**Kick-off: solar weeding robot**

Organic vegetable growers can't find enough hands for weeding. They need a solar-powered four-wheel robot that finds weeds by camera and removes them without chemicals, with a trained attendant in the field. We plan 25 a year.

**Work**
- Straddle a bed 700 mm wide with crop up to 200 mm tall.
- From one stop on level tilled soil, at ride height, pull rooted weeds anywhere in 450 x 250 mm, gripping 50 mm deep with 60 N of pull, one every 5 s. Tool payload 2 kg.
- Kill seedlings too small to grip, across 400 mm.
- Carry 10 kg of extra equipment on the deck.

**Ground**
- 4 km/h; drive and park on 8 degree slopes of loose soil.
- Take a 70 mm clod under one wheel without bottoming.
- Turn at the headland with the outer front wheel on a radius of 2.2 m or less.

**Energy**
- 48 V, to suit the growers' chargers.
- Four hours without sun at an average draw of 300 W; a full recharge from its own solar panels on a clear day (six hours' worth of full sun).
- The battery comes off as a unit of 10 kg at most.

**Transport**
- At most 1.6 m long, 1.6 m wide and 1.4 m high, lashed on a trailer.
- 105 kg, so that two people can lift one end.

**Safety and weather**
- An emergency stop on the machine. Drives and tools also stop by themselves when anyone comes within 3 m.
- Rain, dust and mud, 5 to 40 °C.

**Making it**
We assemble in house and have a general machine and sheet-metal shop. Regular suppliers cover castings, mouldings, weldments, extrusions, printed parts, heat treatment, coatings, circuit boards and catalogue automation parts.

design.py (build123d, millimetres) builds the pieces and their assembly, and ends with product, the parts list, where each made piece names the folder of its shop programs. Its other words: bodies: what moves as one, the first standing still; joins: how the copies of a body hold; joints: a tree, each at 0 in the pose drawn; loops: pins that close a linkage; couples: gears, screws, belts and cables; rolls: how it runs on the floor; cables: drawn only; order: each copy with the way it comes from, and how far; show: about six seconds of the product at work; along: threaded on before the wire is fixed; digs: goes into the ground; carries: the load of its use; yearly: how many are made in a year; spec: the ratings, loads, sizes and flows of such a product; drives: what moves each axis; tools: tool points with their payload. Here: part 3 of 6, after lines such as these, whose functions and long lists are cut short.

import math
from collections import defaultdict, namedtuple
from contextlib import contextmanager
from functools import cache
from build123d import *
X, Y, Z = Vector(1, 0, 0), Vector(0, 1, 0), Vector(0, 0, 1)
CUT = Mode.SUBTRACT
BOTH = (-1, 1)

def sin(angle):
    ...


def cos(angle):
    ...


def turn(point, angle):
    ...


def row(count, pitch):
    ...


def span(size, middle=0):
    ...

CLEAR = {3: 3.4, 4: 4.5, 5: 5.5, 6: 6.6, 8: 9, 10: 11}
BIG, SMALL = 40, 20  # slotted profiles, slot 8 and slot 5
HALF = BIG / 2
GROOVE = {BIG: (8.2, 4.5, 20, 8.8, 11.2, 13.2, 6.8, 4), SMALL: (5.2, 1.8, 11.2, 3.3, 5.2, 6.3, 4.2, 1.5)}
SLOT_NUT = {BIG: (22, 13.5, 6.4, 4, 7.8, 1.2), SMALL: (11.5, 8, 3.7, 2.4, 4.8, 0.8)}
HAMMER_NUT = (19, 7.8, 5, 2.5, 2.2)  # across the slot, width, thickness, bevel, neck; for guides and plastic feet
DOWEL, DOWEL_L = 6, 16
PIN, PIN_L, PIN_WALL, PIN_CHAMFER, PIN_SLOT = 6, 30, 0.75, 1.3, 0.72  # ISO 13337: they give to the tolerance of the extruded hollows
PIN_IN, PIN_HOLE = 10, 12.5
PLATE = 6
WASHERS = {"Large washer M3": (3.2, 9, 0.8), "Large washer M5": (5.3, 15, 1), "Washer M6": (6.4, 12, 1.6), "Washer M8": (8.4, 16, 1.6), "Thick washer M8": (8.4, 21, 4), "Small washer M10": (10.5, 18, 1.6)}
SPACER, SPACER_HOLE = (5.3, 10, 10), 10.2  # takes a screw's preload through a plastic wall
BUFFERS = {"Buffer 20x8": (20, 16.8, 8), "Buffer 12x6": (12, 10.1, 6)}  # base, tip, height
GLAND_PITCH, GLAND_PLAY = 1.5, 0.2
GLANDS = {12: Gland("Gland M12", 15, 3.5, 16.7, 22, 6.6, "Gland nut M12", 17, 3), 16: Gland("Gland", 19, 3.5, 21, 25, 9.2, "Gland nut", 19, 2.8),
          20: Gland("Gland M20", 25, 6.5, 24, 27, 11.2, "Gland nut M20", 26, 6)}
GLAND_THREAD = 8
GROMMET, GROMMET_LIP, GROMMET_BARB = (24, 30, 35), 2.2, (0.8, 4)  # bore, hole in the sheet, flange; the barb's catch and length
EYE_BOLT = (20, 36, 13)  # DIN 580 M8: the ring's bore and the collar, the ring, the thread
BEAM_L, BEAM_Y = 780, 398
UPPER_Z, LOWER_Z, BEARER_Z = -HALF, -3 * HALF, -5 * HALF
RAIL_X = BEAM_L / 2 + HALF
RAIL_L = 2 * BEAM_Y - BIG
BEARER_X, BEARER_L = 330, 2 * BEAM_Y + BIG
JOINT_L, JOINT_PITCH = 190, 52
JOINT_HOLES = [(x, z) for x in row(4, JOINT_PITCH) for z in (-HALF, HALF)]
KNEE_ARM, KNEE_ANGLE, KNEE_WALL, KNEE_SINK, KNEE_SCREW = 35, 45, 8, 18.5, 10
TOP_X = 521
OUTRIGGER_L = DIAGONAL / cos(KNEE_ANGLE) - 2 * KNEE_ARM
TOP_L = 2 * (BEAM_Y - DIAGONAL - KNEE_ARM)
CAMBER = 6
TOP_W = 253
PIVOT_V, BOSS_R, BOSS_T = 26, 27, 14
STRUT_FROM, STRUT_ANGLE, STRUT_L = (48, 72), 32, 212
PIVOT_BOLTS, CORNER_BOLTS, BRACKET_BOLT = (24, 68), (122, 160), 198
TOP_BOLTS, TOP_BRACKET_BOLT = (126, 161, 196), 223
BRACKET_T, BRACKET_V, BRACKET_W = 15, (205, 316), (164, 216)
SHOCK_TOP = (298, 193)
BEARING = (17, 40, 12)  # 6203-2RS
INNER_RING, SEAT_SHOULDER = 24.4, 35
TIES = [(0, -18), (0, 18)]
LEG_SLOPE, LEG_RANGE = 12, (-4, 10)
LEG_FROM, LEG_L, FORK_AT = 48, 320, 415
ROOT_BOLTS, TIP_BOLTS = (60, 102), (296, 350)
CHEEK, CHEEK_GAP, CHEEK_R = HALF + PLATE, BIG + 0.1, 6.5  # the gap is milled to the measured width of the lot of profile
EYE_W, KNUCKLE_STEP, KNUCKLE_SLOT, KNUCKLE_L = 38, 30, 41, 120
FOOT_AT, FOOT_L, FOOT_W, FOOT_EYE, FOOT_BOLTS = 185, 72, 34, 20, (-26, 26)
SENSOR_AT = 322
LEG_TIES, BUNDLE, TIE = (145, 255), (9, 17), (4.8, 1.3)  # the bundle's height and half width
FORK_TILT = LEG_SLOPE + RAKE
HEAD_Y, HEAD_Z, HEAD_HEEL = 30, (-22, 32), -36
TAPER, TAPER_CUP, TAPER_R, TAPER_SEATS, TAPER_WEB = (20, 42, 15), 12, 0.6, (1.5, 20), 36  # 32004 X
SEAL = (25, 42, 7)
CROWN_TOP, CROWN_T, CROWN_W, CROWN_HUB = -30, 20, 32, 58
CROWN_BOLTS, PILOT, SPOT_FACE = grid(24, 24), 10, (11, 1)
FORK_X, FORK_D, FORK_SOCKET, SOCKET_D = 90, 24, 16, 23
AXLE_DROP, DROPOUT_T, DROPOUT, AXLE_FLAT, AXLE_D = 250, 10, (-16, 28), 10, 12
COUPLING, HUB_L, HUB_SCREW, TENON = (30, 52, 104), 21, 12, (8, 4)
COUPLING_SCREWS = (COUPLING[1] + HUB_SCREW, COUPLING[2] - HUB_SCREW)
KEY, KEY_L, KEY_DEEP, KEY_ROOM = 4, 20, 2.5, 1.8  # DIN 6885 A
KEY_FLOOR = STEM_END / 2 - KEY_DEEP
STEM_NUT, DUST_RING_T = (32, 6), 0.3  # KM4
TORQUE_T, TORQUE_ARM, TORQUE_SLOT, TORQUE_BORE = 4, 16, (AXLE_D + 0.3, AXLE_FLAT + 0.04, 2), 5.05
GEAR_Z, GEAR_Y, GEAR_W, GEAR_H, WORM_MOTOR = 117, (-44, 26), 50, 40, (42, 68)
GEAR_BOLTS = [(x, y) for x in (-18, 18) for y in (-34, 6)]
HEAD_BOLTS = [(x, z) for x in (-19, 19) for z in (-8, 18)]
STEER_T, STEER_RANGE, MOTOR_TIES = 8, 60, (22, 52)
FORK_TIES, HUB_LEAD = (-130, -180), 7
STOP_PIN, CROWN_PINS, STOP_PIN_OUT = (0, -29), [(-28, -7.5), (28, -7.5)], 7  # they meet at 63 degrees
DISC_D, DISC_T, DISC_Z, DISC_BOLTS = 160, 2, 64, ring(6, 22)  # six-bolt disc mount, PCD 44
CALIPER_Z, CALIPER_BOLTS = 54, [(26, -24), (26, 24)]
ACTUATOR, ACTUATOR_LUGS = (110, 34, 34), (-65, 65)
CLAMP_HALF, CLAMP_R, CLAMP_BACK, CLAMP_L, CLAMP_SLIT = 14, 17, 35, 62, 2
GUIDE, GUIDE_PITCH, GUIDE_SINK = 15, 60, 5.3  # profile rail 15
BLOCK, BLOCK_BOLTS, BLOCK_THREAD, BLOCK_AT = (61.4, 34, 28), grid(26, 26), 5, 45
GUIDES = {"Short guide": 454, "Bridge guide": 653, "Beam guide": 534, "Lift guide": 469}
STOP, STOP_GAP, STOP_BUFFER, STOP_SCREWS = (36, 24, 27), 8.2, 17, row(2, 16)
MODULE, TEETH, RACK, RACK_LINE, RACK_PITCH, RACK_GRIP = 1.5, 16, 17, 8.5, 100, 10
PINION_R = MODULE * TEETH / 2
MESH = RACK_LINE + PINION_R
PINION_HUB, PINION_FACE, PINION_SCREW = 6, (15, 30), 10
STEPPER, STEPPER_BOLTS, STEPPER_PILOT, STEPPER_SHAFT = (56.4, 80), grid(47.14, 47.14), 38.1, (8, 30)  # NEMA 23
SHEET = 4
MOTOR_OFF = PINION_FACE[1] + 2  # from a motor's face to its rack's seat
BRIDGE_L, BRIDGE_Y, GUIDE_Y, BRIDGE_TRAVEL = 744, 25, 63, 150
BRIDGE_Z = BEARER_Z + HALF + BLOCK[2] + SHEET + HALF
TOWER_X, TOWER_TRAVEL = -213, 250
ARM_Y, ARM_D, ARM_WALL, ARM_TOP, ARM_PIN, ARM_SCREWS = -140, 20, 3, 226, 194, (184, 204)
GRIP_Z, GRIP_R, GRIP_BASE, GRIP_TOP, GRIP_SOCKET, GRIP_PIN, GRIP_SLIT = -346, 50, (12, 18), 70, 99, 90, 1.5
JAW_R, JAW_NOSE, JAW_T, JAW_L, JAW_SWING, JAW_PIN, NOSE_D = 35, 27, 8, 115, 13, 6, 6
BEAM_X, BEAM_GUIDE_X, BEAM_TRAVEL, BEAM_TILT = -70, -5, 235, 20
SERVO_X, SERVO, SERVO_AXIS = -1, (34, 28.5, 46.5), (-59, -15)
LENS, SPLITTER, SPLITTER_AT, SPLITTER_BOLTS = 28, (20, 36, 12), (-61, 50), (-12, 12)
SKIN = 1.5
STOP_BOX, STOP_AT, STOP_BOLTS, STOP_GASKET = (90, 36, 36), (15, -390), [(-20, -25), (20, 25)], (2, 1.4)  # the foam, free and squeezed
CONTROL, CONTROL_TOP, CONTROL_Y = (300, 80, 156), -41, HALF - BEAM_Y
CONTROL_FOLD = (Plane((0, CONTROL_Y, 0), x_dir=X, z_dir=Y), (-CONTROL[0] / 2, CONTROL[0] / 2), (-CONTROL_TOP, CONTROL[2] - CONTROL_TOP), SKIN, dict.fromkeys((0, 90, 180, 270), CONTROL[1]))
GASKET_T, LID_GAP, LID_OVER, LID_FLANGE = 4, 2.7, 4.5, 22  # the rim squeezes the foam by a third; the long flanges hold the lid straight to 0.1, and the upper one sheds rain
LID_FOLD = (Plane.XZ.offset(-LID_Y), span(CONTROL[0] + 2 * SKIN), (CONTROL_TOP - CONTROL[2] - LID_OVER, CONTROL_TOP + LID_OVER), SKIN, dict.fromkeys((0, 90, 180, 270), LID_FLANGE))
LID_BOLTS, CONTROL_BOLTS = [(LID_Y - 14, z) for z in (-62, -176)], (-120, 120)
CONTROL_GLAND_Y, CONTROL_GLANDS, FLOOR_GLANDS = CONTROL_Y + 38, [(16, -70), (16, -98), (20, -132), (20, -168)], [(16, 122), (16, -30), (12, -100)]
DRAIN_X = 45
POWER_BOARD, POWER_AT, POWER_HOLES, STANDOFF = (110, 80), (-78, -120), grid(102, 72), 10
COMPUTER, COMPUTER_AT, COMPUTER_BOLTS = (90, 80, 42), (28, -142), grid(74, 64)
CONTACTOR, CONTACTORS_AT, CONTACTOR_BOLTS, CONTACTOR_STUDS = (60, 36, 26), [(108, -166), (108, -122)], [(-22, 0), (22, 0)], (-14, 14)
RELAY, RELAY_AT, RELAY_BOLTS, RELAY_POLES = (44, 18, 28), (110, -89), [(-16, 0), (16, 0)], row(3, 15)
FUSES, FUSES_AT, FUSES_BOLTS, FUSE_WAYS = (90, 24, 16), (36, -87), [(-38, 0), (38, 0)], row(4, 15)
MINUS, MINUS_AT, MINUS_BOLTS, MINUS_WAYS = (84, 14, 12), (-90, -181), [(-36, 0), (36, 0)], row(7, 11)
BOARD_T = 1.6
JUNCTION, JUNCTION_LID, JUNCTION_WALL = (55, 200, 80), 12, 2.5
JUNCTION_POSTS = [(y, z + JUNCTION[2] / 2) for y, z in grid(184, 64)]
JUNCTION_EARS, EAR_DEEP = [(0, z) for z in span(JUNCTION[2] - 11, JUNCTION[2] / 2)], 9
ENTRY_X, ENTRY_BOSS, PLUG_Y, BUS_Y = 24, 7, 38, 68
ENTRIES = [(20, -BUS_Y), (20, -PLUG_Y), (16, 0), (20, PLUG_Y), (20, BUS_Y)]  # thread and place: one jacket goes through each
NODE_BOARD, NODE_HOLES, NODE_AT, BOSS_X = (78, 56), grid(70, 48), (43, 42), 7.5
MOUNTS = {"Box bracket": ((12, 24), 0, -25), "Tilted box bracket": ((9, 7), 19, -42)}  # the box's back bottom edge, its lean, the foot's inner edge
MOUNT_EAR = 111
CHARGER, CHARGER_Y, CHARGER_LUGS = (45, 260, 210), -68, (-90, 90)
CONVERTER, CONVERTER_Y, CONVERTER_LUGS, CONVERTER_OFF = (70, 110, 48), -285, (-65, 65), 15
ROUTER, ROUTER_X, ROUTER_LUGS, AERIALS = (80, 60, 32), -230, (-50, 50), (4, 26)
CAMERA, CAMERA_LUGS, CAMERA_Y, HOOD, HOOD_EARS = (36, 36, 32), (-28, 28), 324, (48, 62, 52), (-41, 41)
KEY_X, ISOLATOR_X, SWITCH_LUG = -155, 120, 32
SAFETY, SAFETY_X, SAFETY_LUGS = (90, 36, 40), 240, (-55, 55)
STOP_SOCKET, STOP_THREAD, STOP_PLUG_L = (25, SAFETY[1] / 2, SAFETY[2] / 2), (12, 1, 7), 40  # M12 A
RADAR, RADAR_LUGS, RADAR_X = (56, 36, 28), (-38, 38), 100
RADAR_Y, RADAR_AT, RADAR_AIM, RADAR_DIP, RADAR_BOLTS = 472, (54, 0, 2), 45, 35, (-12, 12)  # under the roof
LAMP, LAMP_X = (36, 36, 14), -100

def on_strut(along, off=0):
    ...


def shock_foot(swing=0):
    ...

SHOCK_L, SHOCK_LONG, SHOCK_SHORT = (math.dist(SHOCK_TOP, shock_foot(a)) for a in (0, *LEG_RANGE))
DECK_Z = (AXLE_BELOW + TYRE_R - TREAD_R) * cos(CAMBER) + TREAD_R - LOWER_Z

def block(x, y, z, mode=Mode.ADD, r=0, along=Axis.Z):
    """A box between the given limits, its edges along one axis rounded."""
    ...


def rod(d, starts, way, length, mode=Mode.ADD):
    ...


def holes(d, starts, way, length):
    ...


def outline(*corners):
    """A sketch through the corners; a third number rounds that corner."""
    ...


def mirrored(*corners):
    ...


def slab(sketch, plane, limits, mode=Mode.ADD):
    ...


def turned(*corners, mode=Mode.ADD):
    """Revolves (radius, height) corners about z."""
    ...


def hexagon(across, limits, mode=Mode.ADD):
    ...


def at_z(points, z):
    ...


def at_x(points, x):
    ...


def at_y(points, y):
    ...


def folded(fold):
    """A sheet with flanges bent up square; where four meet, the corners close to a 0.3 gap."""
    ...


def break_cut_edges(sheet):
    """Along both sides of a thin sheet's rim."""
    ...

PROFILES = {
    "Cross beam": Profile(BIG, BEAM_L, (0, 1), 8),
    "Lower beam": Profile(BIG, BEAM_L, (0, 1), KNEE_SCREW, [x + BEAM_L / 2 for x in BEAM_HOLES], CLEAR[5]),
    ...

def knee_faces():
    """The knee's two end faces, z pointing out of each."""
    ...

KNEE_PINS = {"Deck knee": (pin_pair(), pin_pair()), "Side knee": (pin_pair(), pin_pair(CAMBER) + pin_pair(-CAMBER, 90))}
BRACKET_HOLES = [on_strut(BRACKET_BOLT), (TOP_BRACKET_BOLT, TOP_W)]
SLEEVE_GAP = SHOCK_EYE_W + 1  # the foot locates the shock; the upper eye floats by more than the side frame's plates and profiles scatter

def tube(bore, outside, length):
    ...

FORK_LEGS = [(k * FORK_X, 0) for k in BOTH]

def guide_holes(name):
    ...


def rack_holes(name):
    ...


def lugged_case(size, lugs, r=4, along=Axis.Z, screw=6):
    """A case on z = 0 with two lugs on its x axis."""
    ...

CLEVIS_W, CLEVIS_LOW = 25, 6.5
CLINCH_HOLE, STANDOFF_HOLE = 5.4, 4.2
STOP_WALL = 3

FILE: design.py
@cache
def make_stop_housing():
    length, wide, high = STOP_BOX
    with BuildPart() as housing:
        block(span(length), span(wide), (0, high))
        fillet(housing.edges().filter_by(Axis.X).group_by(Axis.Z)[-1], 6)
        for x, y in STOP_BOLTS:
            block(span(14, x), (0, y + math.copysign(6, y)), (0, STOP_WALL), r=3)
        block(span(length - 2 * STOP_WALL), span(wide - 2 * STOP_WALL), (0, high - STOP_WALL), CUT)
        block(span(length + 0.6), span(wide + 0.6), (0, STOP_GASKET[1]), CUT)  # the ears stand on the box, the rim on its gasket
        holes(16 + GLAND_PLAY, [(length / 2, 0, high / 2)], -X, STOP_WALL)
        holes(12 + GLAND_PLAY, [(-length / 2, 0, high / 2)], X, STOP_WALL)
        holes(CLEAR[4], at_z(STOP_BOLTS, 0), Z, STOP_WALL)
    return housing.part


@cache
def make_stop_gasket():
    length, wide, _ = STOP_BOX
    with BuildPart() as gasket:
        block(span(length), span(wide), (0, STOP_GASKET[0]))
        block(span(length - 10), span(wide - 10), (0, STOP_GASKET[0]), CUT, r=2)
    return gasket.part


@cache
def make_stop_switch():
    with BuildPart() as switch:
        turned((0, 7), (11, 7), (11, 0), (8, 0), (8, -11), (7, -11), (7, -32), (0, -32))
    return switch.part


@cache
def make_stop_button():
    with BuildPart() as button:
        turned((0, 7), (7, 7), (7, 11), (15, 11), (15, 22, 5), (0, 22))
    return button.part


def in_control(at, points):
    return [(at[0] + x, at[1] + z) for x, z in points]


IN_CONTROL = [("Computer", COMPUTER_AT, COMPUTER_BOLTS), *[("Contactor", at, CONTACTOR_BOLTS) for at in CONTACTORS_AT], ("Precharge relay", RELAY_AT, RELAY_BOLTS),
              ("Fuse block", FUSES_AT, FUSES_BOLTS), ("Minus bar", MINUS_AT, MINUS_BOLTS)]
CONTROL_FLOOR = CONTROL_TOP - CONTROL[2]


@cache
def make_control_box(brushed=True):
    with BuildPart() as box:  # the corner gaps are filled with sealant, which is not drawn
        add(folded(CONTROL_FOLD))
        holes(CLEAR[6], [(x, CONTROL_Y, LOWER_Z) for x in CONTROL_BOLTS], Y, SKIN)
        holes(STANDOFF_HOLE, at_y(in_control(POWER_AT, POWER_HOLES), CONTROL_Y), Y, SKIN)
        holes(CLEAR[4], at_y([p for _, at, bolts in IN_CONTROL for p in in_control(at, bolts)], CONTROL_Y), Y, SKIN)
        for d, x in (*FLOOR_GLANDS, (12, DRAIN_X)):
            holes(d + GLAND_PLAY, [(x, CONTROL_GLAND_Y, CONTROL_FLOOR)], Z, SKIN)
        for k in BOTH:
            for d, z in CONTROL_GLANDS:
                holes(d + GLAND_PLAY, [(k * CONTROL[0] / 2, CONTROL_GLAND_Y, z)], -k * X, SKIN)
            holes(CLINCH_HOLE, at_x(LID_BOLTS, k * CONTROL[0] / 2), -k * X, SKIN)
        if brushed:
            break_cut_edges(box)
    return box.part


@cache
def make_control_lid(brushed=True):
    with BuildPart() as lid:
        add(folded(LID_FOLD))
        for k in BOTH:
            holes(CLEAR[4], at_x(LID_BOLTS, k * CONTROL[0] / 2), k * X, SKIN)
        if brushed:
            break_cut_edges(lid)
    return lid.part


@cache
def make_lid_gasket():
    with BuildPart() as gasket:
        block(span(CONTROL[0]), span(CONTROL[2] + 2 * (LID_OVER - 2 * SKIN)), (0, GASKET_T))
        block(span(CONTROL[0] - 19), span(CONTROL[2] - 16), (0, GASKET_T), CUT, r=2)
    return gasket.part


def circuit_board(size, mounting):
    with BuildPart() as board:
        block(span(size[0]), span(size[1]), (0, BOARD_T))
        holes(3.2, at_z(mounting, 0), Z, BOARD_T)
    return board.part


@cache
def make_power_board():
    return circuit_board(POWER_BOARD, POWER_HOLES)


@cache
def make_node_board():
    return circuit_board(NODE_BOARD, NODE_HOLES)


@cache
def make_beam_board():
    return circuit_board(NODE_BOARD, NODE_HOLES)


@cache
def make_computer():
    with BuildPart() as computer:
        block(span(COMPUTER[0]), span(COMPUTER[1]), (0, COMPUTER[2]), r=4)
        for x in row(10, 8):
            block(span(5, x), span(COMPUTER[1]), (COMPUTER[2] - 12, COMPUTER[2]), CUT)
        holes(4, at_z(COMPUTER_BOLTS, 0), Z, 9)
    return computer.part


@cache
def make_contactor():
    with BuildPart() as contactor:
        block(span(CONTACTOR[0]), span(CONTACTOR[1]), (0, CONTACTOR[2]), r=4)
        rod(8, [(x, 0, CONTACTOR[2]) for x in CONTACTOR_STUDS], Z, 8)
        holes(4, at_z(CONTACTOR_BOLTS, 0), Z, 9)
    return contactor.part


@cache
def make_precharge_relay():
    with BuildPart() as relay:
        block(span(RELAY[0]), span(RELAY[1]), (0, RELAY[2]), r=2)
        rod(6, [(x, 0, RELAY[2]) for x in RELAY_POLES], Z, 4)
        holes(4, at_z(RELAY_BOLTS, 0), Z, 9)
    return relay.part


@cache
def make_fuse_block():
    with BuildPart() as fuses:
        block(span(FUSES[0]), span(FUSES[1]), (0, FUSES[2]), r=3)
        for x in FUSE_WAYS:
            block(span(6, x), span(19), (FUSES[2], FUSES[2] + 12))
        holes(4, at_z(FUSES_BOLTS, 0), Z, 9)
    return fuses.part


@cache
def make_minus_bar():
    with BuildPart() as bar:
        block(span(MINUS[0]), span(MINUS[1]), (0, MINUS[2]), r=3)
        rod(8, [(x, 0, MINUS[2]) for x in MINUS_WAYS], Z, 4)
        holes(4, at_z(MINUS_BOLTS, 0), Z, 9)
    return bar.part


# ======== Junction boxes: x points out through the lid, from the back bottom edge


NODE_BOSSES = [(k * NODE_AT[0] + y, NODE_AT[1] + z) for k in BOTH for y, z in NODE_HOLES]
BASE_DEEP = JUNCTION[0] - JUNCTION_LID


def junction_shell(limits, room):
    _, wide, high = JUNCTION
    block(limits, span(wide), (0, high), r=5, along=Axis.X)
    block(room, span(wide - 2 * JUNCTION_WALL), span(high - 2 * JUNCTION_WALL, high / 2), CUT, r=3, along=Axis.X)
    rod(12, at_x(JUNCTION_POSTS, limits[0]), X, limits[1] - limits[0])


@cache
def make_junction_box():
    with BuildPart() as box:
        junction_shell((0, BASE_DEEP), (JUNCTION_WALL, BASE_DEEP))
        rod(7, at_x(NODE_BOSSES, 1), X, BOSS_X - 1)
        holes(3, at_x(NODE_BOSSES, BOSS_X), -X, 6)
        holes(4, at_x(JUNCTION_POSTS, 0), X, 9)
        holes(4, at_x(JUNCTION_POSTS, BASE_DEEP), -X, 11)
        rod(8, at_x(JUNCTION_EARS, BASE_DEEP), -X, EAR_DEEP)
        for d, y in ENTRIES:
            rod(d + 7, [(ENTRY_X, y, 0)], Z, ENTRY_BOSS)
            holes(d, [(ENTRY_X, y, 0)], Z, ENTRY_BOSS)
        holes(4, at_x(JUNCTION_EARS, BASE_DEEP), -X, EAR_DEEP)
    return box.part


@cache
def make_junction_lid():
    with BuildPart() as lid:
        junction_shell((BASE_DEEP, JUNCTION[0]), (BASE_DEEP, JUNCTION[0] - JUNCTION_WALL))
        rod(8, at_x(JUNCTION_EARS, BASE_DEEP), X, JUNCTION_LID)
        holes(CLEAR[4], at_x(JUNCTION_POSTS + JUNCTION_EARS, BASE_DEEP), X, JUNCTION_LID)
    return lid.part


PLUG_L = 66

@cache
def make_box_plug():
    with BuildPart() as plug:
        turned((8, 7), (10, 7), (10, 0), (13, 0), (13, -8), (11.5, -9), (11.5, -16), (13, -17), (13, -36), (11, -38), (11, -46), (12.5, -47), (12.5, -60), (10.5, -PLUG_L), (8, -PLUG_L))
    return plug.part


@cache
def make_wheel_driver():
    with BuildPart() as driver:
        block(span(NODE_BOARD[0]), span(NODE_BOARD[1]), (0, BOARD_T), r=2)
        block(span(58), span(NODE_BOARD[1] - 22, 9), (BOARD_T, 16), r=2)
        for x in row(7, 7):
            block(span(4, x), span(NODE_BOARD[1]), (8, 16), CUT)
        rod(10, [(x, -18, BOARD_T) for x in row(3, 13)], Z, 18)
        for x, length in ((-34, 20), (34, 36)):  # terminals for the bus, and for the hub's phases and sensors
            block(span(7, x), span(length), (BOARD_T, 11))
        holes(3.2, at_z(NODE_HOLES, 0), Z, BOARD_T)
    return driver.part


@cache
def make_network_switch():
    with BuildPart() as switch:
        block(span(NODE_BOARD[0]), span(NODE_BOARD[1]), (0, BOARD_T), r=2)
        for x in row(3, 18):
            block(span(16, x), span(21, 16), (BOARD_T, 15))
        block(span(56), span(11, -18), (BOARD_T, 15))
        holes(3.2, at_z(NODE_HOLES, 0), Z, BOARD_T)
    return switch.part


def box_place(name):
    (x, z), lean, _ = MOUNTS[name]
    return Pos(x, 0, z) * Rot(0, -lean, 0)


def box_bracket(name):
    """Stands on a rail's top slot, with a rib at each end behind the box."""
    (x, z), lean, heel = MOUNTS[name]
    wide = JUNCTION[1]
    top, back = [(x + a, z + b) for a, b in (turn((-d, JUNCTION[2] - 2), lean) for d in (0, SHEET))]
    with BuildPart() as bracket:
        block((heel, x), span(wide), (0, PLATE))
        for k in BOTH:
            block((heel, -6), (k * (wide / 2 - 16), k * (wide / 2 - 3)), (0, PLATE), CUT)
            slab(outline((heel, 0), (x, 0), (x, z), top, back, (heel, PLATE)), Plane.XZ, sorted((k * (wide / 2 - 3), k * wide / 2)))
        block((-9, x), span(2 * MOUNT_EAR + 18), (0, PLATE), r=3)
        slab(outline((x - SHEET, 0), (x, 0), (x, z), top, back, (x - SHEET * cos(lean), z - SHEET * sin(lean))), Plane.XZ, span(wide))
        holes(CLEAR[6], [(0, k * MOUNT_EAR, 0) for k in BOTH], Z, PLATE)
        with Locations(box_place(name)):
            block((0, -SHEET - 1), span(wide - 50), (18, JUNCTION[2] - 16), CUT, r=8, along=Axis.X)
            holes(CLEAR[4], at_x(JUNCTION_POSTS, 0), -X, SHEET + 1)
            holes(9, at_x(JUNCTION_POSTS, -SHEET), -X, 40)
    return bracket.part


@cache
def make_box_bracket():
    return box_bracket("Box bracket")


@cache
def make_tilted_box_bracket():
    return box_bracket("Tilted box bracket")


# ======== Other electrics


@cache
def make_charger():
    """Hangs from the outer face of a bearer, at x = 0, under the slot at z = 0."""
    deep, length, high = CHARGER
    with BuildPart() as charger:
        block((0, deep), span(length), (-HALF - 5, -HALF - 5 - high), r=3)
        block((-PLATE, 0), span(length), (12, -HALF - 5 - high), r=4, along=Axis.X)
        rod(28, [(deep / 2, 40 - length / 2, -HALF - 5 - high)], -Z, 6)  # the panels' switch
        block(span(8, deep / 2), span(28, 40 - length / 2), (-HALF - 5 - high, -HALF - 21 - high), r=3)
        holes(CLEAR[6], [(0, y, 0) for y in CHARGER_LUGS], -X, PLATE)
    return charger.part


@cache
def make_charger_sink():
    _, length, high = CHARGER
    with BuildPart() as sink:
        block((-PLATE, -PLATE - 16), (55 - length / 2, length / 2), (-HALF - 20, -HALF - 5 - high))
        for y in row(16, 12):
            block((-PLATE - 4, -PLATE - 16), span(8, y + 27.5), (0, -2 * high), CUT)
    return sink.part


@cache
def make_converter():
    """Hangs by its inner pair of holes, flush with the bearer, so that the lift's chain passes it."""
    wide, length, high = CONVERTER
    with BuildPart() as converter:
        block(span(length), span(wide), (0, high), r=4)
        block((CONVERTER_LUGS[0] - 8, CONVERTER_LUGS[1] + 8), span(2 * CONVERTER_OFF + 20), (0, PLATE), r=4)
        holes(CLEAR[6], [(x, k * CONVERTER_OFF, 0) for x in CONVERTER_LUGS for k in BOTH], Z, PLATE)
        for y in row(7, 9):
            block(span(CONVERTER[1]), span(5, y), (CONVERTER[2] - 10, CONVERTER[2]), CUT)
    return converter.part


@cache
def make_router():
    with BuildPart() as router:
        add(lugged_case(ROUTER, ROUTER_LUGS))
        rod(11, [(x, ROUTER[1] / 2, 22) for x in AERIALS], Y, 26)
        rod(7, [(x, ROUTER[1] / 2, 22) for x in AERIALS], Y, 118)
    return router.part


@cache
def make_safety_controller():
    with BuildPart() as controller:
        add(lugged_case(SAFETY, SAFETY_LUGS))
        rod(8, [(-32, SAFETY[1] / 2, 26)], Y, 44)  # aerial of the radio stop
        holes(STOP_THREAD[0], [STOP_SOCKET], -Y, STOP_THREAD[2] + 1)
    return controller.part


@cache
def make_safety_radar():
    return lugged_case(RADAR, RADAR_LUGS, r=6, screw=5)


def radar_seat(hand):
    """From the middle of a roof rail's underside. z is the way the radar looks, and y its top."""
    aim = hand * RADAR_AIM
    return Plane(RADAR_AT, x_dir=turn((0, 1), aim), z_dir=(*turn((cos(RADAR_DIP), 0), aim), -sin(RADAR_DIP))).location


def radar_bracket(hand):
    lugs, (x, _, _), foot = [(u, 0, 0) for u in RADAR_LUGS], RADAR_AT, RADAR_BOLTS[1] + 10
    corners = ((-SMALL / 2, -foot, 3), (x + foot - 2, -foot, 2), (x - 30, 30, 2), (SMALL / 2, foot), (-SMALL / 2, foot, 3))
    with BuildPart() as bracket:
        slab(outline(*[(a, hand * b, *r) for a, b, *r in corners[::hand]]), Plane.XY, (-SHEET, 0))
        with Locations(radar_seat(hand)):
            block(span(2 * RADAR[0]), span(RADAR[1]), (0, RADAR[2]), CUT)
            block(RADAR_LUGS, span(12), (0, -SHEET))
            rod(14, lugs, -Z, 10)
            holes(6, lugs, -Z, 14)
        holes(CLEAR[5], [(0, y, 0) for y in RADAR_BOLTS], -Z, SHEET)
    return bracket.part


@cache
def make_end_radar_bracket():
    return radar_bracket(1)


@cache
def make_side_radar_bracket():
    return radar_bracket(-1)


@cache
def make_warning_lamp():
    with BuildPart() as lamp:
        add(lugged_case(LAMP, CAMERA_LUGS))
        turned((0, LAMP[2]), (16, LAMP[2]), (15, LAMP[2] + 26, 10), (0, LAMP[2] + 26))
    return lamp.part


def lens(z):
    turned((0, z), (12, z), (12, z + 12), (10, z + 12), (9, z + 9), (0, z + 9))


@cache
def make_down_camera():
    with BuildPart() as camera:
        add(lugged_case(CAMERA, CAMERA_LUGS))
        lens(CAMERA[2])
    return camera.part


CAMERA_BOLTS = (8, 24)


@cache
def make_front_camera():
    with BuildPart() as camera:
        block(span(CAMERA[0]), span(CAMERA[1]), (0, CAMERA[2]), r=4)
        lens(CAMERA[2])
        holes(3, [(0, CAMERA[1] / 2, z) for z in CAMERA_BOLTS], -Y, 6)
    return camera.part


HOOD_WALL, CAMERA_BACK = 4, -16


@cache
def make_camera_hood():
    wide, length, high = HOOD
    with BuildPart() as hood:
        block(span(wide), span(length), (0, high), r=3, along=Axis.Y)
        block(span(20), (HOOD_EARS[0] - 8, HOOD_EARS[1] + 8), (0, PLATE), r=4)
        block(span(wide - 2 * HOOD_WALL), span(length), (PLATE + 2, high - HOOD_WALL), CUT)
        block(span(wide), span(24), span(22, high / 2 + 2), CUT, r=2, along=Axis.X)
        holes(CLEAR[6], [(0, y, 0) for y in HOOD_EARS], Z, PLATE)
        holes(CLEAR[3], [(0, CAMERA_BACK + y, high) for y in CAMERA_BOLTS], -Z, HOOD_WALL)
    return hood.part


SWITCH_H = 26


@cache
def make_switch_case():
    return lugged_case((48, 32, SWITCH_H), span(2 * SWITCH_LUG), r=6)


@cache
def make_switch_key():
    with BuildPart() as key:
        rod(22, [(0, 0, SWITCH_H)], Z, 5)
        block(span(3), span(18), (SWITCH_H + 3, SWITCH_H + 24), r=1, along=Axis.X)
    return key.part


@cache
def make_switch_lever():
    with BuildPart() as lever:
        rod(20, [(0, 0, SWITCH_H)], Z, 10)
        block(span(12), (-30, 14), (SWITCH_H + 8, SWITCH_H + 22), r=4)
    return lever.part


# ======== Standard parts


HEADS = {"button": {3: (5.7, 1.65, 2), 4: (7.6, 2.2, 2.5), 5: (9.5, 2.75, 3), 6: (10.5, 3.3, 4), 8: (14, 4.4, 5), 10: (17.5, 5.5, 6)},  # across, high, key
         "cap": {3: (5.5, 3, 2.5), 4: (7, 4, 3), 5: (8.5, 5, 4), 6: (10, 6, 5), 8: (13, 8, 6), 10: (16, 10, 8)}}


@cache
def make_screw(kind, d, length):
    across, high, key = HEADS[kind][d]
    r, tip = across / 2, min(0.6, 0.12 * d)
    with BuildPart() as screw:
        with BuildSketch(Plane.XZ):
            with BuildLine():
                if kind == "button":
                    ThreePointArc((r, 0.15 * high), (0.77 * r, 0.68 * high), (0.42 * r, high))
                else:
                    Polyline((r, 0.15 * high), (r, 0.9 * high), (0.9 * r, high), (0.42 * r, high))
                Polyline((0.42 * r, high), (0, high), (0, -length), (d / 2 - tip, -length), (d / 2, tip - length), (d / 2, 0), (r, 0), (r, 0.15 * high))
            make_face()
        revolve(axis=Axis.Z)
        hexagon(key, (0.45 * high, high), CUT)
    return screw.part


@cache
def make_set_screw(d, length):
    with BuildPart() as screw:
        turned((0, 0), (d / 2, 0), (d / 2, 0.12 * d - length), (0.38 * d, -length), (0, -length))
        hexagon(d / 2, (-0.39 * length, 0), CUT)
    return screw.part


@cache
def make_eye_bolt():
    bore, outside, thread = EYE_BOLT
    wire = (outside - bore) / 2
    with BuildPart() as bolt:
        turned((0, -thread), (3.3, -thread), (4, 0.7 - thread), (4, 0), (bore / 2, 0), (bore / 2, 2.7), (2.2, 6), (0, 6))
        with Locations(Plane.XZ * Pos(0, outside / 2)):
            Torus((outside - wire) / 2, wire / 2)
    return bolt.part


JAW_SCREW_THREAD = 9.5


@cache
def make_shoulder_screw():
    with BuildPart() as screw:
        turned((0, 4.5), (4.6, 4.5), (5, 4.1), (5, 0), (JAW_PIN / 2, 0), (JAW_PIN / 2, -CLEVIS_W), (2.5, -CLEVIS_W), (2.5, -CLEVIS_W - JAW_SCREW_THREAD), (0, -CLEVIS_W - JAW_SCREW_THREAD))
        hexagon(3, (2, 4.5), CUT)
    return screw.part


@cache
def make_tapping_screw():
    with BuildPart() as screw:
        turned((0, 2.4), (1.8, 2.4), (2.75, 1.4), (2.75, 0), (1.45, 0), (1.45, -13.7), (0.3, -16), (0, -16))
    return screw.part


@cache
def make_nut(d, across, high, collar=0):
    with BuildPart() as nut:
        hexagon(across, (0, high))
        edge = 0.08 * across / 1.73 * min(1, high / 4)
        turned((0, 0), (across / 2, 0), (across * 0.58, edge), (across * 0.58, high - edge), (across / 2, high), (0, high), mode=Mode.INTERSECT)
        if collar:
            rod(across * 0.9, [(0, 0, high)], Z, collar)
        holes(d, [(0, 0, 0)], Z, high + collar)
    return nut.part


@cache
def make_slot_nut(size, d):
    length, wide, thick, side, neck, rib = SLOT_NUT[size]
    with BuildPart() as nut:
        slab(outline(*mirrored((wide / 2 - thick + side, -thick), (wide / 2, -side), (wide / 2, 0), (neck / 2, 0), (neck / 2, rib))), Plane.YZ, span(length))
        holes(d, [(0, 0, rib)], -Z, rib + thick)
    return nut.part


@cache
def make_hammer_nut(d):
    length, wide, thick, bevel, neck = HAMMER_NUT
    x, y, r = wide / 2, length / 2, 3.5
    with BuildPart() as nut:
        slab(outline((x, y, r), (-x, y), (-x, -y, r), (x, -y)), Plane.XY, (-thick, 0))
        slab(outline(*mirrored((y - bevel, -thick), (y, bevel - thick), (y, 0))), Plane.YZ, span(wide), Mode.INTERSECT)
        slab(outline((x, x, r), (-x, x), (-x, -x, r), (x, -x)), Plane.XY, (0, neck))
        holes(d, [(0, 0, neck)], -Z, neck + thick)
    return nut.part


@cache
def make_dowel(d, length):
    with BuildPart() as pin:
        rod(d, [(0, 0, 0)], Z, length)
        chamfer(pin.edges().filter_by(GeomType.CIRCLE), d / 10)
    return pin.part


@cache
def make_spring_pin():
    with BuildPart() as pin:
        with Locations((0, 0, -PIN_L / 2)):
            Cylinder(PIN / 2, PIN_L)
            chamfer(pin.edges().filter_by(GeomType.CIRCLE), PIN_CHAMFER, 0.5 * PIN_WALL)
            Cylinder(PIN / 2 - PIN_WALL, PIN_L, mode=CUT)
        with Locations((0, -PIN / 2, -PIN_L / 2)):
            Box(PIN_SLOT, PIN, PIN_L, mode=CUT)
    return pin.part


@cache
def make_stem_nut():
    d, high = STEM_NUT
    with BuildPart() as nut:
        turned((TAPER[0] / 2, 0), (d / 2 - 3, 0), (d / 2, 1.5), (d / 2, high), (TAPER[0] / 2, high))
        with PolarLocations(d / 2, 4):
            block(span(4), span(4), (0, high), CUT)
    return nut.part


@cache
def make_buffer(name):
    base, tip, high = BUFFERS[name]
    with BuildPart() as buffer:
        turned((0, 0), (base / 2, 0), (tip / 2, -high), (0, -high))
    return buffer.part


@cache
def make_sleeve(bore, outside, length):
    return tube(bore, outside, length)


@cache
def make_insert():
    with BuildPart() as insert:
        turned((2.5, 0), (3, 0), (3, -8), (2.5, -8))
    return insert.part


@cache
def make_clinch_nut():
    with BuildPart() as nut:
        turned((2, -0.9), (CLINCH_HOLE / 2, -0.9), (CLINCH_HOLE / 2, 0), (3.95, 0), (3.95, 2), (2, 2))
    return nut.part


@cache
def make_gland(d, bores=((0, 0),), bore=None):
    size = GLANDS[d]
    neck, dome, cap = 0.4 * size.across, size.dome / 2, size.hexagon + 2.3
    with BuildPart() as gland:
        turned((0, -GLAND_THREAD), (d / 2, -GLAND_THREAD), (d / 2, 0), (neck, 0), (neck, cap), (dome, cap), (dome, size.high - 6), (neck, size.high), (0, size.high))
        hexagon(size.across, (0, size.hexagon))
        holes(bore or size.bore, at_z(bores, -GLAND_THREAD), Z, size.high + GLAND_THREAD)
    return gland.part


@cache
def make_drain_vent():
    with BuildPart() as vent:  # its membrane and labyrinth are not drawn
        rod(12, [(0, 0, 0)], -Z, GLAND_THREAD)
        hexagon(17, (0, 4))
        turned((0, 4), (8, 4), (8, 9, 2), (0, 9))
    return vent.part


@cache
def make_grommet():
    (bore, groove, flange), lip = (d / 2 for d in GROMMET), GROMMET_LIP
    catch, nose = GROMMET_BARB[0], SKIN + GROMMET_BARB[1]
    with BuildPart() as grommet:  # larger than the lead asks, so that the plug passes its hole
        turned((bore, lip, 0.5), (flange, lip, 1), (flange, 0), (groove, 0), (groove, -SKIN), (groove + catch, -SKIN), (groove - catch, -nose), (bore, -nose, 0.5))
    return grommet.part


def make_gland_nut(d):
    return make_nut(d, GLANDS[d].nut_across, GLANDS[d].nut_high)


@cache
def make_blanking_plug():
    with BuildPart() as plug:
        turned((0, -ENTRY_BOSS), (10, -ENTRY_BOSS), (10, 0), (12, 0), (12, 4, 1), (0, 4))
        block(span(16), span(2), (2, 4), CUT)
    return plug.part


@cache
def make_bearing_outer():
    _, outside, wide = BEARING
    with BuildPart() as outer:
        turned((INNER_RING / 2 + 0.05, 0.3), (16.5, 0.3), (16.5, 0), (outside / 2, 0, 0.6), (outside / 2, wide, 0.6), (16.5, wide), (16.5, wide - 0.3), (INNER_RING / 2 + 0.05, wide - 0.3))
    return outer.part


@cache
def make_taper_cup():
    with BuildPart() as cup:
        turned((16.4, 0), (TAPER[1] / 2, 0, TAPER_R), (TAPER[1] / 2, TAPER_CUP), (19.5, TAPER_CUP))
    return cup.part


@cache
def make_taper_cone():
    with BuildPart() as cone:  # rollers and cage drawn as one ring
        turned((TAPER[0] / 2, 0), (12.4, 0), (12.4, 1.5), (16.75, 1.5), (19.25, 11.2), (15.2, 12.2), (15.2, TAPER[2]), (TAPER[0] / 2, TAPER[2], TAPER_R))
    return cone.part


@cache
def make_shaft_seal():
    r, outer, wide = SEAL[0] / 2, SEAL[1] / 2, SEAL[2]
    with BuildPart() as seal:
        turned((r + 1.5, 0), (outer - 0.5, 0), (outer, 0.7), (outer, wide), (outer - 2, wide), (outer - 2, 2), (r + 2.2, 2), (r + 2.4, 6.5), (r + 1.6, 6.5), (r, 5), (r + 1.4, 2))
    return seal.part


# ======== Putting it together


PLACES, BODIES, JOINS, GROUPS = defaultdict(list), {"frame": []}, [], []
JOINTS, LOOPS, COUPLES, DRIVES, WHEELS, CABLES = [], [], [], [], [], []
STEPS, BODY = [[]], ["frame"]
Bar = namedtuple("Bar", "copy at size nuts")
FLIP = Rot(180, 0, 0)


def face(origin, normal, x_dir=None):
    return Plane(Vector(origin), x_dir=x_dir, z_dir=normal).location


def heading(at, way):
    return (at * Pos(way)).position - at.position


def xyz(vector):
    return [round(v, 5) for v in vector]


def spot(at, *point):
    return xyz((at * Pos(*point)).position)


def place(name, at, body=None):
    PLACES[name].append(at)
    copy = f"{name}-{len(PLACES[name])}"
    BODIES.setdefault(body or BODY[-1], []).append(copy)
    return copy


def put(copies, way, travel):
    STEPS[-1].append({"put": list(copies), "from": xyz(way), "travel": travel})


def fit(name, at, way=Z, travel=30, body=None):
    """Places a piece and puts it in from the given side of its own frame."""
    copy = place(name, at, body)
    put([copy], heading(at, way), travel)
    return copy


def join(how, base, *copies):
    JOINS.extend([copy, base, how] for copy in copies)


@contextmanager
def group(name, way=Z, travel=60, path=None):
    """What is put in here is built aside, and then comes in as one."""
    STEPS.append([])
    yield
    GROUPS.append({"group": name, "steps": STEPS.pop()})
    STEPS[-1].append({"put": ["@" + name], **({"path": [xyz(p) for p in path]} if path else {"from": xyz(way), "travel": travel})})


@contextmanager
def body(name):
    BODY.append(name)
    yield
    BODY.pop()


def bar(name, at, way, travel=60):
    """A profile with its slot nuts."""
    size, length, *_ = PROFILES[name]
    with group(f"{name.lower()} {len(PLACES[name]) + 1} with its nuts", way, travel):
        copy = fit(name, at)
        put([], heading(at, Z), length)
        return Bar(copy, at, size, STEPS[-1][-1]["put"])


def screws(name, at, points=((0, 0),), into=None, sunk=0, washer=None, nut="Slot nut"):
    """Screws that bear on the plane z = 0 of a frame, each with a slot nut if it goes into a profile. Those in metal threads are set with medium threadlocker."""
    d, length = (float(v) for v in name.split("M")[-1].split("x"))
    up = heading(at, Z)
    if washer:
        put([place(washer, at * Pos(*p)) for p in points], up, sunk + 6)
        at *= Pos(0, 0, WASHERS[washer][2])
    copies = [place(name, at * Pos(*p)) for p in points]
    put(copies, up, length + sunk + 2)
    for p in points if into else ():
        along, start = heading(into.at, Z), into.at.position
        middle = start + along * along.dot((at * Pos(*p)).position - start)
        into.nuts.append(place(f"{nut} {into.size} M{d:.0f}", face(middle + up * (into.size / 2 - GROOVE[into.size][1]), up, along)))
    return copies


def on_plastic(kind, at, points=((0, 0),), into=None, sunk=0):
    """Through a plastic foot: with a washer, and tightened to 2 N m only."""
    screws(f"{kind} screw M6x18", at, points, into, sunk, "Washer M6", "Hammer nut")


def joint(name, kind, on, at, axis, limits=None, **more):
    JOINTS.append({"name": name, "type": kind, "on": on, "moves": name, "at": xyz(at.position), "axis": xyz(heading(at, axis)), **({"range": list(limits)} if limits else {}), **more})


def drive(name, by, rated, peak, speed, brake=False):
    DRIVES.append({"joint": name, "by": by, "rated": rated, "peak": peak, "speed": speed, "brake": brake})


def on_line(values):
    return [(v, 0) for v in values]


def pins(name, base, at, points, deep):
    copies = [place(name, at * Pos(*p, -deep) * (FLIP if name.startswith("Spring") else Pos())) for p in points]
    put(copies, heading(at, Z), deep + 6)
    join("press", base, *copies)


def tied(name, at, base):
    tie = place(name, at)
    STEPS[-1].append({"put": [tie], "in_place": "tied"})
    join("tie", base, tie)


def through_plastic(at, points=((0, 0),), sunk=0):
    """A screw whose preload goes through a spacer in the wall, and whose large washer holds the plastic."""
    put([place("Spacer 5x10", at * Pos(*p, -SPACER[2])) for p in points], heading(at, Z), sunk + 12)
    screws("Cap screw M5x25", at, points, sunk=sunk, washer="Large washer M5")


def buffers(name, base, at, points=((0, 0),)):
    """Self-adhesive rubber buffers on the plane z = 0 of a frame."""
    copies = [place(name, at * Pos(*p) * FLIP) for p in points]
    put(copies, heading(at, Z), 8)
    join("glue", base, *copies)


DECK = Pos(0, 0, DECK_Z)
SIDES, ENDS = {-1: "left", 1: "right"}, {-1: "rear", 1: "front"}
UPPER, LOWER, RAILS, TOP_RAILS, STRUTS, BEARERS = {}, {}, {}, {}, {}, {}


def side_frame(s):
    return DECK * Pos(s * TOP_X, 0, LOWER_Z) * Rot(0, -s * CAMBER, 0) * Pos(0, 0, -TOP_W)


def corner_frame(s, e):
    return side_frame(s) * Rot(0, 0, 90 - 90 * e)


def leg_frame(s, e):
    return corner_frame(s, e) * Pos(0, PIVOT_V, 0) * Rot(-LEG_SLOPE, 0, 0)


def fork_frame(s, e):
    return leg_frame(s, e) * Pos(0, FORK_AT, 0) * Rot(FORK_TILT, 0, 0)


def cube_frame(s, e):
    return DECK * Pos(s * RAIL_X, e * BEAM_Y, UPPER_Z) * Rot(0, 0, {(1, 1): 0, (-1, 1): 90, (-1, -1): 180, (1, -1): 270}[s, e])


def cube_screw(s, e, way):
    screws("Button screw M8x20", DECK * face(Vector(s * RAIL_X, e * BEAM_Y, UPPER_Z) - way * (HALF - PLATE), way))


def end_beam(e):
    with group(f"{ENDS[e]} end of the deck", e * Y):
        UPPER[e], LOWER[e] = (bar(name, DECK * face((-BEAM_L / 2, e * BEAM_Y, z), X, Z), -Z) for name, z in (("Cross beam", UPPER_Z), ("Lower beam", LOWER_Z)))
        for s in BOTH:
            plate = DECK * face((s * (BEAM_L - JOINT_L) / 2, e * (BEAM_Y + HALF), -BIG), e * Y, -e * X)
            fit("Joint plate", plate)
            for beam, k in ((UPPER[e], 1), (LOWER[e], -1)):
                screws("Button screw M8x18", plate * Pos(0, 0, PLATE), [p for p in JOINT_HOLES if p[1] * k > 0 and p != (-s * e * JOINT_PITCH / 2, -HALF)], beam)  # one hole stays empty
            put([place("Corner cube", cube_frame(s, e))], s * X, 30)
            cube_screw(s, e, s * X)


def deck():
    end_beam(-1)
    for s in BOTH:
        RAILS[s] = bar("Side rail", DECK * face((s * RAIL_X, -RAIL_L / 2, UPPER_Z), Y, X), Y)
        cube_screw(s, -1, -Y)
    end_beam(1)
    for s in BOTH:
        cube_screw(s, 1, Y)
        BEARERS[s] = bar("Bearer", DECK * face((s * BEARER_X, -BEARER_L / 2, BEARER_Z), Y, X), -Z)
        for e in BOTH:
            screws("Button screw M8x55", DECK * face((s * BEARER_X, e * BEAM_Y, BEARER_Z - HALF), -Z), into=LOWER[e], washer="Thick washer M8")


def crown_with_legs(s, e, name):
    """The legs are pressed in while a gauge bar lies in both dropouts, which clocks them. Gives the outer and the inner leg."""
    top = fork_frame(s, e) * Pos(0, 0, CROWN_TOP)
    with group(f"{name} crown", heading(top, -Z), 30):
        crown = fit("Crown", top)
        tines = {k: fit("Fork leg", top * Pos(k * FORK_X, 0, -CROWN_TOP - AXLE_DROP), -Z) for k in BOTH}
        join("press", crown, *tines.values())
        screws("Button screw M8x25", top, FORK_LEGS)
        if e > 0:
            pins("Dowel 6x16", crown, top, CROWN_PINS, DOWEL_L - STOP_PIN_OUT)
    return tines[s * e], tines[-s * e]


def clamp_frame(s):
    return fork_frame(s, -1) * Pos(-s * FORK_X, 0, CALIPER_Z - AXLE_DROP) * Rot(0, 90 + 90 * s, 0)


def caliper_frame(s):
    return clamp_frame(s) * Pos(DISC_Z + DISC_T / 2 - FORK_X, 0, 0)


def actuator_frame(s):
    return side_frame(s) * face((-s * HALF, 0, TOP_W), -s * X, Y)


def wheel_in_fork(s, e, name, carrier, inner):
    fork, hand = fork_frame(s, e), s * e
    axle = fork * Pos(0, 0, -AXLE_DROP)
    wheel = axle * Rot(0, 90 * hand, 0)
    with group(f"{name} wheel", heading(fork, -Z), 240), body(f"{name} wheel"):
        hub = [place("Hub stator", wheel, carrier), place("Hub shell", wheel), place("Tyre", wheel)]
        put(hub, Z, 30)
        if e < 0:
            fit("Brake disc", wheel * Pos(0, 0, DISC_Z), Z, 60)
            screws("Button screw M5x10", wheel * Pos(0, 0, DISC_Z + DISC_T), DISC_BOLTS)
    for k in BOTH:
        outside = axle * face((k * (FORK_X + DROPOUT_T / 2), 0, 0), k * X, Z)
        fit("Torque plate", outside, Z, 24)
        screws("Button screw M5x12", outside * Pos(TORQUE_ARM, 0, TORQUE_T))
        fit("Axle nut", outside * Pos(0, 0, TORQUE_T), Z, 20)
    for z in FORK_TIES:
        tied("Fork tie", fork * Pos(-hand * FORK_X, 0, z) * Rot(0, 90 - 90 * hand, 0), inner)
    joint(f"{name} wheel", "hinge", carrier, axle, -e * X)
    drive(f"{name} wheel", hub[:2], 21, 40, 456, brake=e < 0)
    WHEELS.append([f"{name} wheel", hub[2]])


def steered_fork(s, name, tip):
    fork, leg, steering = fork_frame(s, 1), BODY[-1], f"{name} steering"
    for cup in (fork * Pos(0, 0, TAPER_SEATS[0]) * FLIP, fork * Pos(0, 0, TAPER_SEATS[1])):
        rings = [place("Steering bearing cup", cup), place("Steering bearing cone", cup, steering)]
        put(rings, heading(cup, Z), 25)
        join("press", tip, rings[0])
    join("press", tip, fit("Stem seal", fork * Pos(0, 0, HEAD_Z[0]), -Z, 12))
    pins("Dowel 6x16", tip, fork * Pos(*STOP_PIN, HEAD_Z[0]) * FLIP, [(0, 0)], DOWEL_L - STOP_PIN_OUT)
    with body(steering):
        with group(f"{name} fork", heading(fork, -Z), 130):
            _, inner = crown_with_legs(s, 1, name)
            fit("Stem", fork)
            screws("Cap screw M6x25", fork * Pos(0, 0, CROWN_TOP - CROWN_T + SPOT_FACE[1]) * FLIP, CROWN_BOLTS)
            wheel_in_fork(s, 1, name, steering, inner)
        on_cone = fork * Pos(0, 0, TAPER_SEATS[1] + TAPER[2])
        fit("Dust ring", on_cone, Z, 50)
        for k in range(2):  # the first nut sets the bearings, the second locks it
            fit("Stem nut", on_cone * Pos(0, 0, DUST_RING_T + k * STEM_NUT[1]), Z, 50)
        fit("Stem key", fork * face((KEY_FLOOR, 0, COUPLING_SCREWS[0]), X, Z), Z, 10)
        _, low, high = COUPLING
        put([place("Coupling", fork * Pos(0, 0, low)), place("Coupling disc", fork * Pos(0, 0, (low + high) / 2)), place("Coupling", fork * Pos(0, 0, high) * FLIP)], heading(fork, Z), 30)
        set_screws = fork * Plane.YZ.offset(KEY_FLOOR + KEY + 6).location
        screws("Set screw M5x6", set_screws, [(0, COUPLING_SCREWS[0])], sunk=3)
    with group(f"{name} steering drive", heading(fork, Z), 70):
        fit("Steering bracket", fork)
        unit = [place("Steering gearbox", fork), place("Steering shaft", fork, steering), place("Steering motor", fork)]
        put(unit, heading(fork, Z), 45)
        screws("Button screw M5x16", fork * Pos(0, 0, GEAR_Z - STEER_T) * FLIP, [(x, -y) for x, y in GEAR_BOLTS])
    screws("Button screw M6x18", fork * face((0, HEAD_Y + STEER_T, 0), Y, -X), HEAD_BOLTS)
    for y in MOTOR_TIES:
        tied("Motor tie", fork * face((0, GEAR_Y[0] - y, GEAR_Z + GEAR_H / 2 + 2), -Y, -Z), unit[2])
    with body(steering):
        screws("Set screw M5x6", set_screws, [(0, COUPLING_SCREWS[1])], sunk=3)
    joint(steering, "hinge", leg, fork, Z, (-STEER_RANGE, STEER_RANGE))
    drive(steering, unit[:2], 10, 30, 48, brake=True)


def fixed_fork(s, name, tip):
    fork = fork_frame(s, -1)
    join("press", tip, fit("Dowel 10x24", fork * Pos(0, 0, CROWN_TOP - 12), -Z, 16))
    tine, inner = crown_with_legs(s, -1, name)
    screws("Cap screw M6x30", fork * Pos(0, 0, CROWN_TOP - CROWN_T + SPOT_FACE[1]) * FLIP, CROWN_BOLTS)
    join("clamp", tine, fit("Caliper clamp", clamp_frame(s), s * Z, 110))
    fit("Brake caliper" if s < 0 else "Right brake caliper", caliper_frame(s), Y, 40)
    screws("Cap screw M6x35", clamp_frame(s) * Plane.YZ.offset(CLAMP_HALF).location, CALIPER_BOLTS)
    wheel_in_fork(s, -1, name, BODY[-1], inner)


def leg(s, e):
    name, at = f"{ENDS[e]} {SIDES[s]}", leg_frame(s, e)
    joint(f"{name} leg", "hinge", "frame", at, X, LEG_RANGE)

    def cheek_screws(bolts):
        for k in BOTH:
            screws("Button screw M8x18", at * face((k * CHEEK, 0, 0), k * X, Y), on_line(bolts), beam)

    with group(f"{name} leg", heading(side_frame(s), s * X), 260), body(f"{name} leg"):
        knuckle = fit("Knuckle", at)
        join("press", knuckle, fit("Pivot shaft", at * Plane.YZ.location, Z, 60))
        for k in BOTH:
            fit("Pivot spacer", at * face((k * EYE_W / 2, 0, 0), k * X), Z, 18)
        beam = bar("Leg beam", at * face((0, LEG_FROM, 0), Y, X), heading(at, Y), 90)
        cheek_screws(ROOT_BOLTS)
        tip = fit("Front tip" if e > 0 else "Rear tip", at * Pos(0, FORK_AT, 0), Y, 100)
        cheek_screws(TIP_BOLTS)
        fit("Shock foot", at * Pos(0, FOOT_AT, HALF))
        screws("Button screw M8x18", at * Pos(0, FOOT_AT, HALF + PLATE), [(0, y) for y in FOOT_BOLTS], beam)
        if e > 0:
            fit("Home sensor", at * Pos(0, SENSOR_AT, -HALF), -Z)
            on_plastic("Button", at * Pos(0, SENSOR_AT, -HALF - PLATE) * FLIP, into=beam)
        (steered_fork if e > 0 else fixed_fork)(s, name, tip)
        for y in LEG_TIES:
            tied("Cable tie", at * Pos(0, y, 0) * Rot(0, 90 - 90 * s * e, 0), beam.copy)


def cross_bolt(bolt, nut, at, half, room=22):
    """A bolt along the x axis of a frame, with its lock nut."""
    screws(bolt, at * face((half, 0, 0), X))
    fit(nut, at * face((-half, 0, 0), -X), Z, room)


def side_plate(name, s, e, k, under, thick):
    """A flat plate on one face of a side frame's corner."""
    fit(name, corner_frame(s, e) * Plane.YZ.offset(min(k * (HALF + under), k * (HALF + under + thick))).location, k * Z)


def side_screws(name, s, e, k, thick, points, into, washer=None):
    screws(name, corner_frame(s, e) * face((k * (HALF + thick), 0, 0), k * X, k * Y), [(k * v, w) for v, w in points], into, washer=washer)


def shock_bracket(s, e, k):
    name, thick, screw = ("Shock bracket", BRACKET_T, "Button screw M8x35") if k == s * e else ("Inner shock bracket", PLATE, "Button screw M8x25")
    side_plate(name, s, e, k, PLATE, thick)
    for point, into in zip(BRACKET_HOLES, (STRUTS[s, e], TOP_RAILS[s])):
        side_screws(screw, s, e, k, PLATE + thick, [point], into, "Washer M8")


def shock(s, e):
    name, corner, foot = f"{ENDS[e]} {SIDES[s]}", corner_frame(s, e), shock_foot()
    top = corner * Pos(0, *SHOCK_TOP) * Rot(-math.degrees(math.atan2(SHOCK_TOP[0] - foot[0], SHOCK_TOP[1] - foot[1])), 0, 0)
    low, can, plunger = top * Pos(0, 0, -SHOCK_L), f"{name} shock", f"{name} shock rod"
    unit = [place("Shock can", top, can), place("Shock rod", low, plunger), place("Shock ring", low * Pos(0, 0, 42), plunger)]
    STEPS[-1].append({"put": unit, "path": [xyz(heading(top, Z * 25)), xyz(heading(top, X * s * e * 90))]})
    for k in BOTH:
        shock_bracket(s, e, k)
    put([place("Shock sleeve", top * face((k * SLEEVE_GAP / 2, 0, 0), k * X)) for k in BOTH], heading(corner, Y), 50)
    outward = Rot(0, 0, 90 - 90 * s * e)
    cross_bolt("Cap screw M8x85", "Lock nut M8", top * outward * Pos((BRACKET_T - PLATE) / 2, 0, 0), CHEEK + (BRACKET_T + PLATE) / 2)
    with body(f"{name} leg"):
        cross_bolt("Button screw M8x45", "Lock nut M8", low * outward, FOOT_W / 2)
    joint(can, "hinge", "frame", top, X)
    joint(plunger, "slide", can, low, Z, (SHOCK_L - SHOCK_LONG, SHOCK_L - SHOCK_SHORT), holds_by=unit[:2])
    LOOPS.append({"between": [plunger, f"{name} leg"], "at": xyz(low.position), "axis": xyz(heading(low, X))})


def outrigger(s, e):
    """Two knees and a short profile, from the top rail's end to the lower cross beam's. Gives the face that meets the deck, and the profile."""
    first = DECK * face((s * (BEAM_L / 2 + KNEE_ARM), e * BEAM_Y, LOWER_Z), -s * e * Z, s * X)
    second = first * Rot(0, 0, KNEE_ANGLE) * Pos(2 * KNEE_ARM + OUTRIGGER_L, 0, 0)
    (to_deck, first_out), (second_in, to_rail) = ([at * f.location for f in knee_faces()] for at in (first, second))
    for name, at, near, far, pair in (("Side knee", second, to_rail, second_in, slice(0, 2) if s * e > 0 else slice(2, 4)), ("Deck knee", first, first_out, to_deck, slice(0, 2))):
        with group(f"{ENDS[e]} {SIDES[s]} {name.lower()}", heading(near, -Z), PIN_L):
            copy = fit(name, at)
            pins("Spring pin 6x30", copy, far, KNEE_PINS[name][0], PIN_IN)
            pins("Spring pin 6x30", copy, near, KNEE_PINS[name][1][pair], PIN_IN)
        screws("Button screw M10x30", near * Pos(0, 0, -KNEE_WALL) * FLIP)
        if name == "Side knee":
            beam = bar("Outrigger", second_in, heading(second_in, Z), PIN_L)
            screws("Button screw M10x30", far * Pos(0, 0, -KNEE_WALL) * FLIP)
    return to_deck, beam

def side(s):
    frame = side_frame(s)

    def pivot_plate(k):
        at = frame * Rot(0, 0, 90 - 90 * k) * Plane.YZ.offset(HALF).location
        with group(f"{SIDES[s]} pivot plate {'outside' if k == s else 'inside'}", heading(at, Z), 30):
            copy = fit("Pivot plate", at)
            for e in BOTH:
                bearing = at * Pos(k * e * PIVOT_V, 0, BOSS_T - BEARING[2])
                rings = [place("Pivot bearing outer", bearing), place("Pivot bearing inner", bearing, f"{ENDS[e]} {SIDES[s]} leg")]
                put(rings, heading(at, Z), 16)
                join("press", copy, rings[0])
        for e in BOTH:
            side_screws("Button screw M8x18", s, e, k * e, PLATE, [on_strut(t) for t in PIVOT_BOLTS], STRUTS[s, e])
        if k != s:
            put([place("Tie spacer", at * Pos(*p, -BIG)) for p in TIES], heading(at, -Z), 20)
        screws("Button screw M5x30", at * Pos(0, 0, BOSS_T), TIES)

    with group(f"{SIDES[s]} side", s * X, 120):
        TOP_RAILS[s] = bar("Top rail", frame * face((0, -TOP_L / 2, TOP_W), Y, X), Z)
        for e in BOTH:
            corner = corner_frame(s, e)
            for k in BOTH:
                side_plate("Corner plate", s, e, k, 0, PLATE)
                side_screws("Button screw M8x18", s, e, k, PLATE, [(v, TOP_W) for v in TOP_BOLTS], TOP_RAILS[s])
                if k < 0:
                    STRUTS[s, e] = bar("Strut", corner * face((0, *on_strut(0)), Vector(0, cos(STRUT_ANGLE), sin(STRUT_ANGLE)), X), heading(corner, X))
                side_screws("Button screw M8x18", s, e, k, PLATE, [on_strut(t) for t in CORNER_BOLTS], STRUTS[s, e])
        pivot_plate(-s)
        for e in BOTH:
            leg(s, e)
        pivot_plate(s)
        for e in BOTH:
            with body(f"{ENDS[e]} {SIDES[s]} leg"):
                for k in BOTH:
                    end = leg_frame(s, e) * face((k * (HALF + BOSS_T), 0, 0), k * X)
                    fit("Pivot washer", end, Z, 10)
                    screws("Button screw M8x18", end * Pos(0, 0, 2))
            shock(s, e)
        lugged("Brake actuator", actuator_frame(s), ACTUATOR_LUGS, TOP_RAILS[s])
        outriggers = [outrigger(s, e) for e in BOTH]
    for e, (at, beam) in zip(BOTH, outriggers):
        # The rear knees bear more, so they get full heads
        screws("Button screw M10x30" if e > 0 else "Cap screw M10x30", at * Pos(0, 0, -KNEE_WALL) * FLIP, washer=None if e > 0 else "Small washer M10")
        outward = Vector(s, e).normalized()
        lashing = face((beam.at * Pos(0, 0, OUTRIGGER_L / 2)).position + outward * HALF, outward, heading(beam.at, Z))
        screws("Eye bolt M8x13", lashing, into=beam, washer="Washer M8")  # to lash the robot to a trailer


def guide(name, at, on, blocks, mover, stops=True):
    """A rail in the slot of a profile, its blocks slid on from the end, and a buffered stop at each end, 1 to 1.5 mm past the range."""
    fit(name, at)
    screws("Cap screw M4x20", at * Pos(0, 0, GUIDE - GUIDE_SINK), on_line(guide_holes(name)), on, 30, nut="Hammer nut")
    for x in blocks:
        off_the_end = heading(at, X) * (GUIDES[name] / 2 - x + BLOCK[0] / 2 + 0.5)
        STEPS[-1].append({"put": [place("Guide block", at * Pos(x, 0, 0), mover)], "path": [xyz(off_the_end), xyz(heading(at, Z) * 40)]})
    for k in BOTH if stops else ():
        stop = at * Pos(k * ((GUIDES[name] + STOP[0]) / 2 + STOP_GAP), 0, 0)
        with group(f"rail stop {len(PLACES['Rail stop']) + 1}", heading(stop, Z), 30):
            buffers("Buffer 20x8", fit("Rail stop", stop), stop * face((-k * STOP[0] / 2, 0, STOP_BUFFER), -k * X))
        on_plastic("Cap", stop * Pos(0, 0, PLATE), on_line(STOP_SCREWS), on, 30)


def rack(name, at, on):
    copy = fit(name, at)
    screws("Cap screw M5x20", at * Pos(0, 0, RACK_GRIP), on_line(rack_holes(name)), on, 30)
    return copy


def rack_axis(name, on, rack_at, rack_copy, offset, travel, kind="Braked"):
    """The motor and pinion of a carriage that stands at the given offset along its rack."""
    motor, rotor = rack_at * Pos(offset, MESH, MOTOR_OFF) * FLIP, f"{name} rotor"
    shaft = motor * Rot(0, 0, 90 + math.degrees(offset / PINION_R))
    with group(f"{name} motor", heading(motor, -Z), 40):
        unit = [place(f"{kind} motor", motor), place(f"{kind} rotor", shaft, rotor)]
        put(unit, Z, 30)
        with body(rotor):
            pinion = fit("Pinion", shaft)
            screws("Set screw M4x6", shaft * face((9.5, 0, PINION_SCREW), X))
    screws("Button screw M4x10", motor * Pos(0, 0, SHEET), STEPPER_BOLTS)
    joint(name, "slide", on, rack_at, X, (-travel - offset, travel - offset))
    joint(rotor, "hinge", name, motor, Z)
    COUPLES.append({"follows": rotor, "drive": name, "ratio": math.degrees(1 / PINION_R), "between": [pinion, rack_copy], "unit": True})
    drive(name, unit, 65, 100, 500, brake=kind == "Braked")


BRIDGE = DECK * Pos(0, BRIDGE_Y, BRIDGE_Z)
TOWER = BRIDGE * Pos(TOWER_X, 0, 0)
GRIPPER = TOWER * Pos(0, ARM_Y, GRIP_Z)
BEAM_HEAD = DECK * Pos(BEAM_X, BEAM_Y - HALF, UPPER_Z)
SPLITTER_FRAME = BEAM_HEAD * face((SERVO_X - SHEET, *SPLITTER_AT), -X, Z)
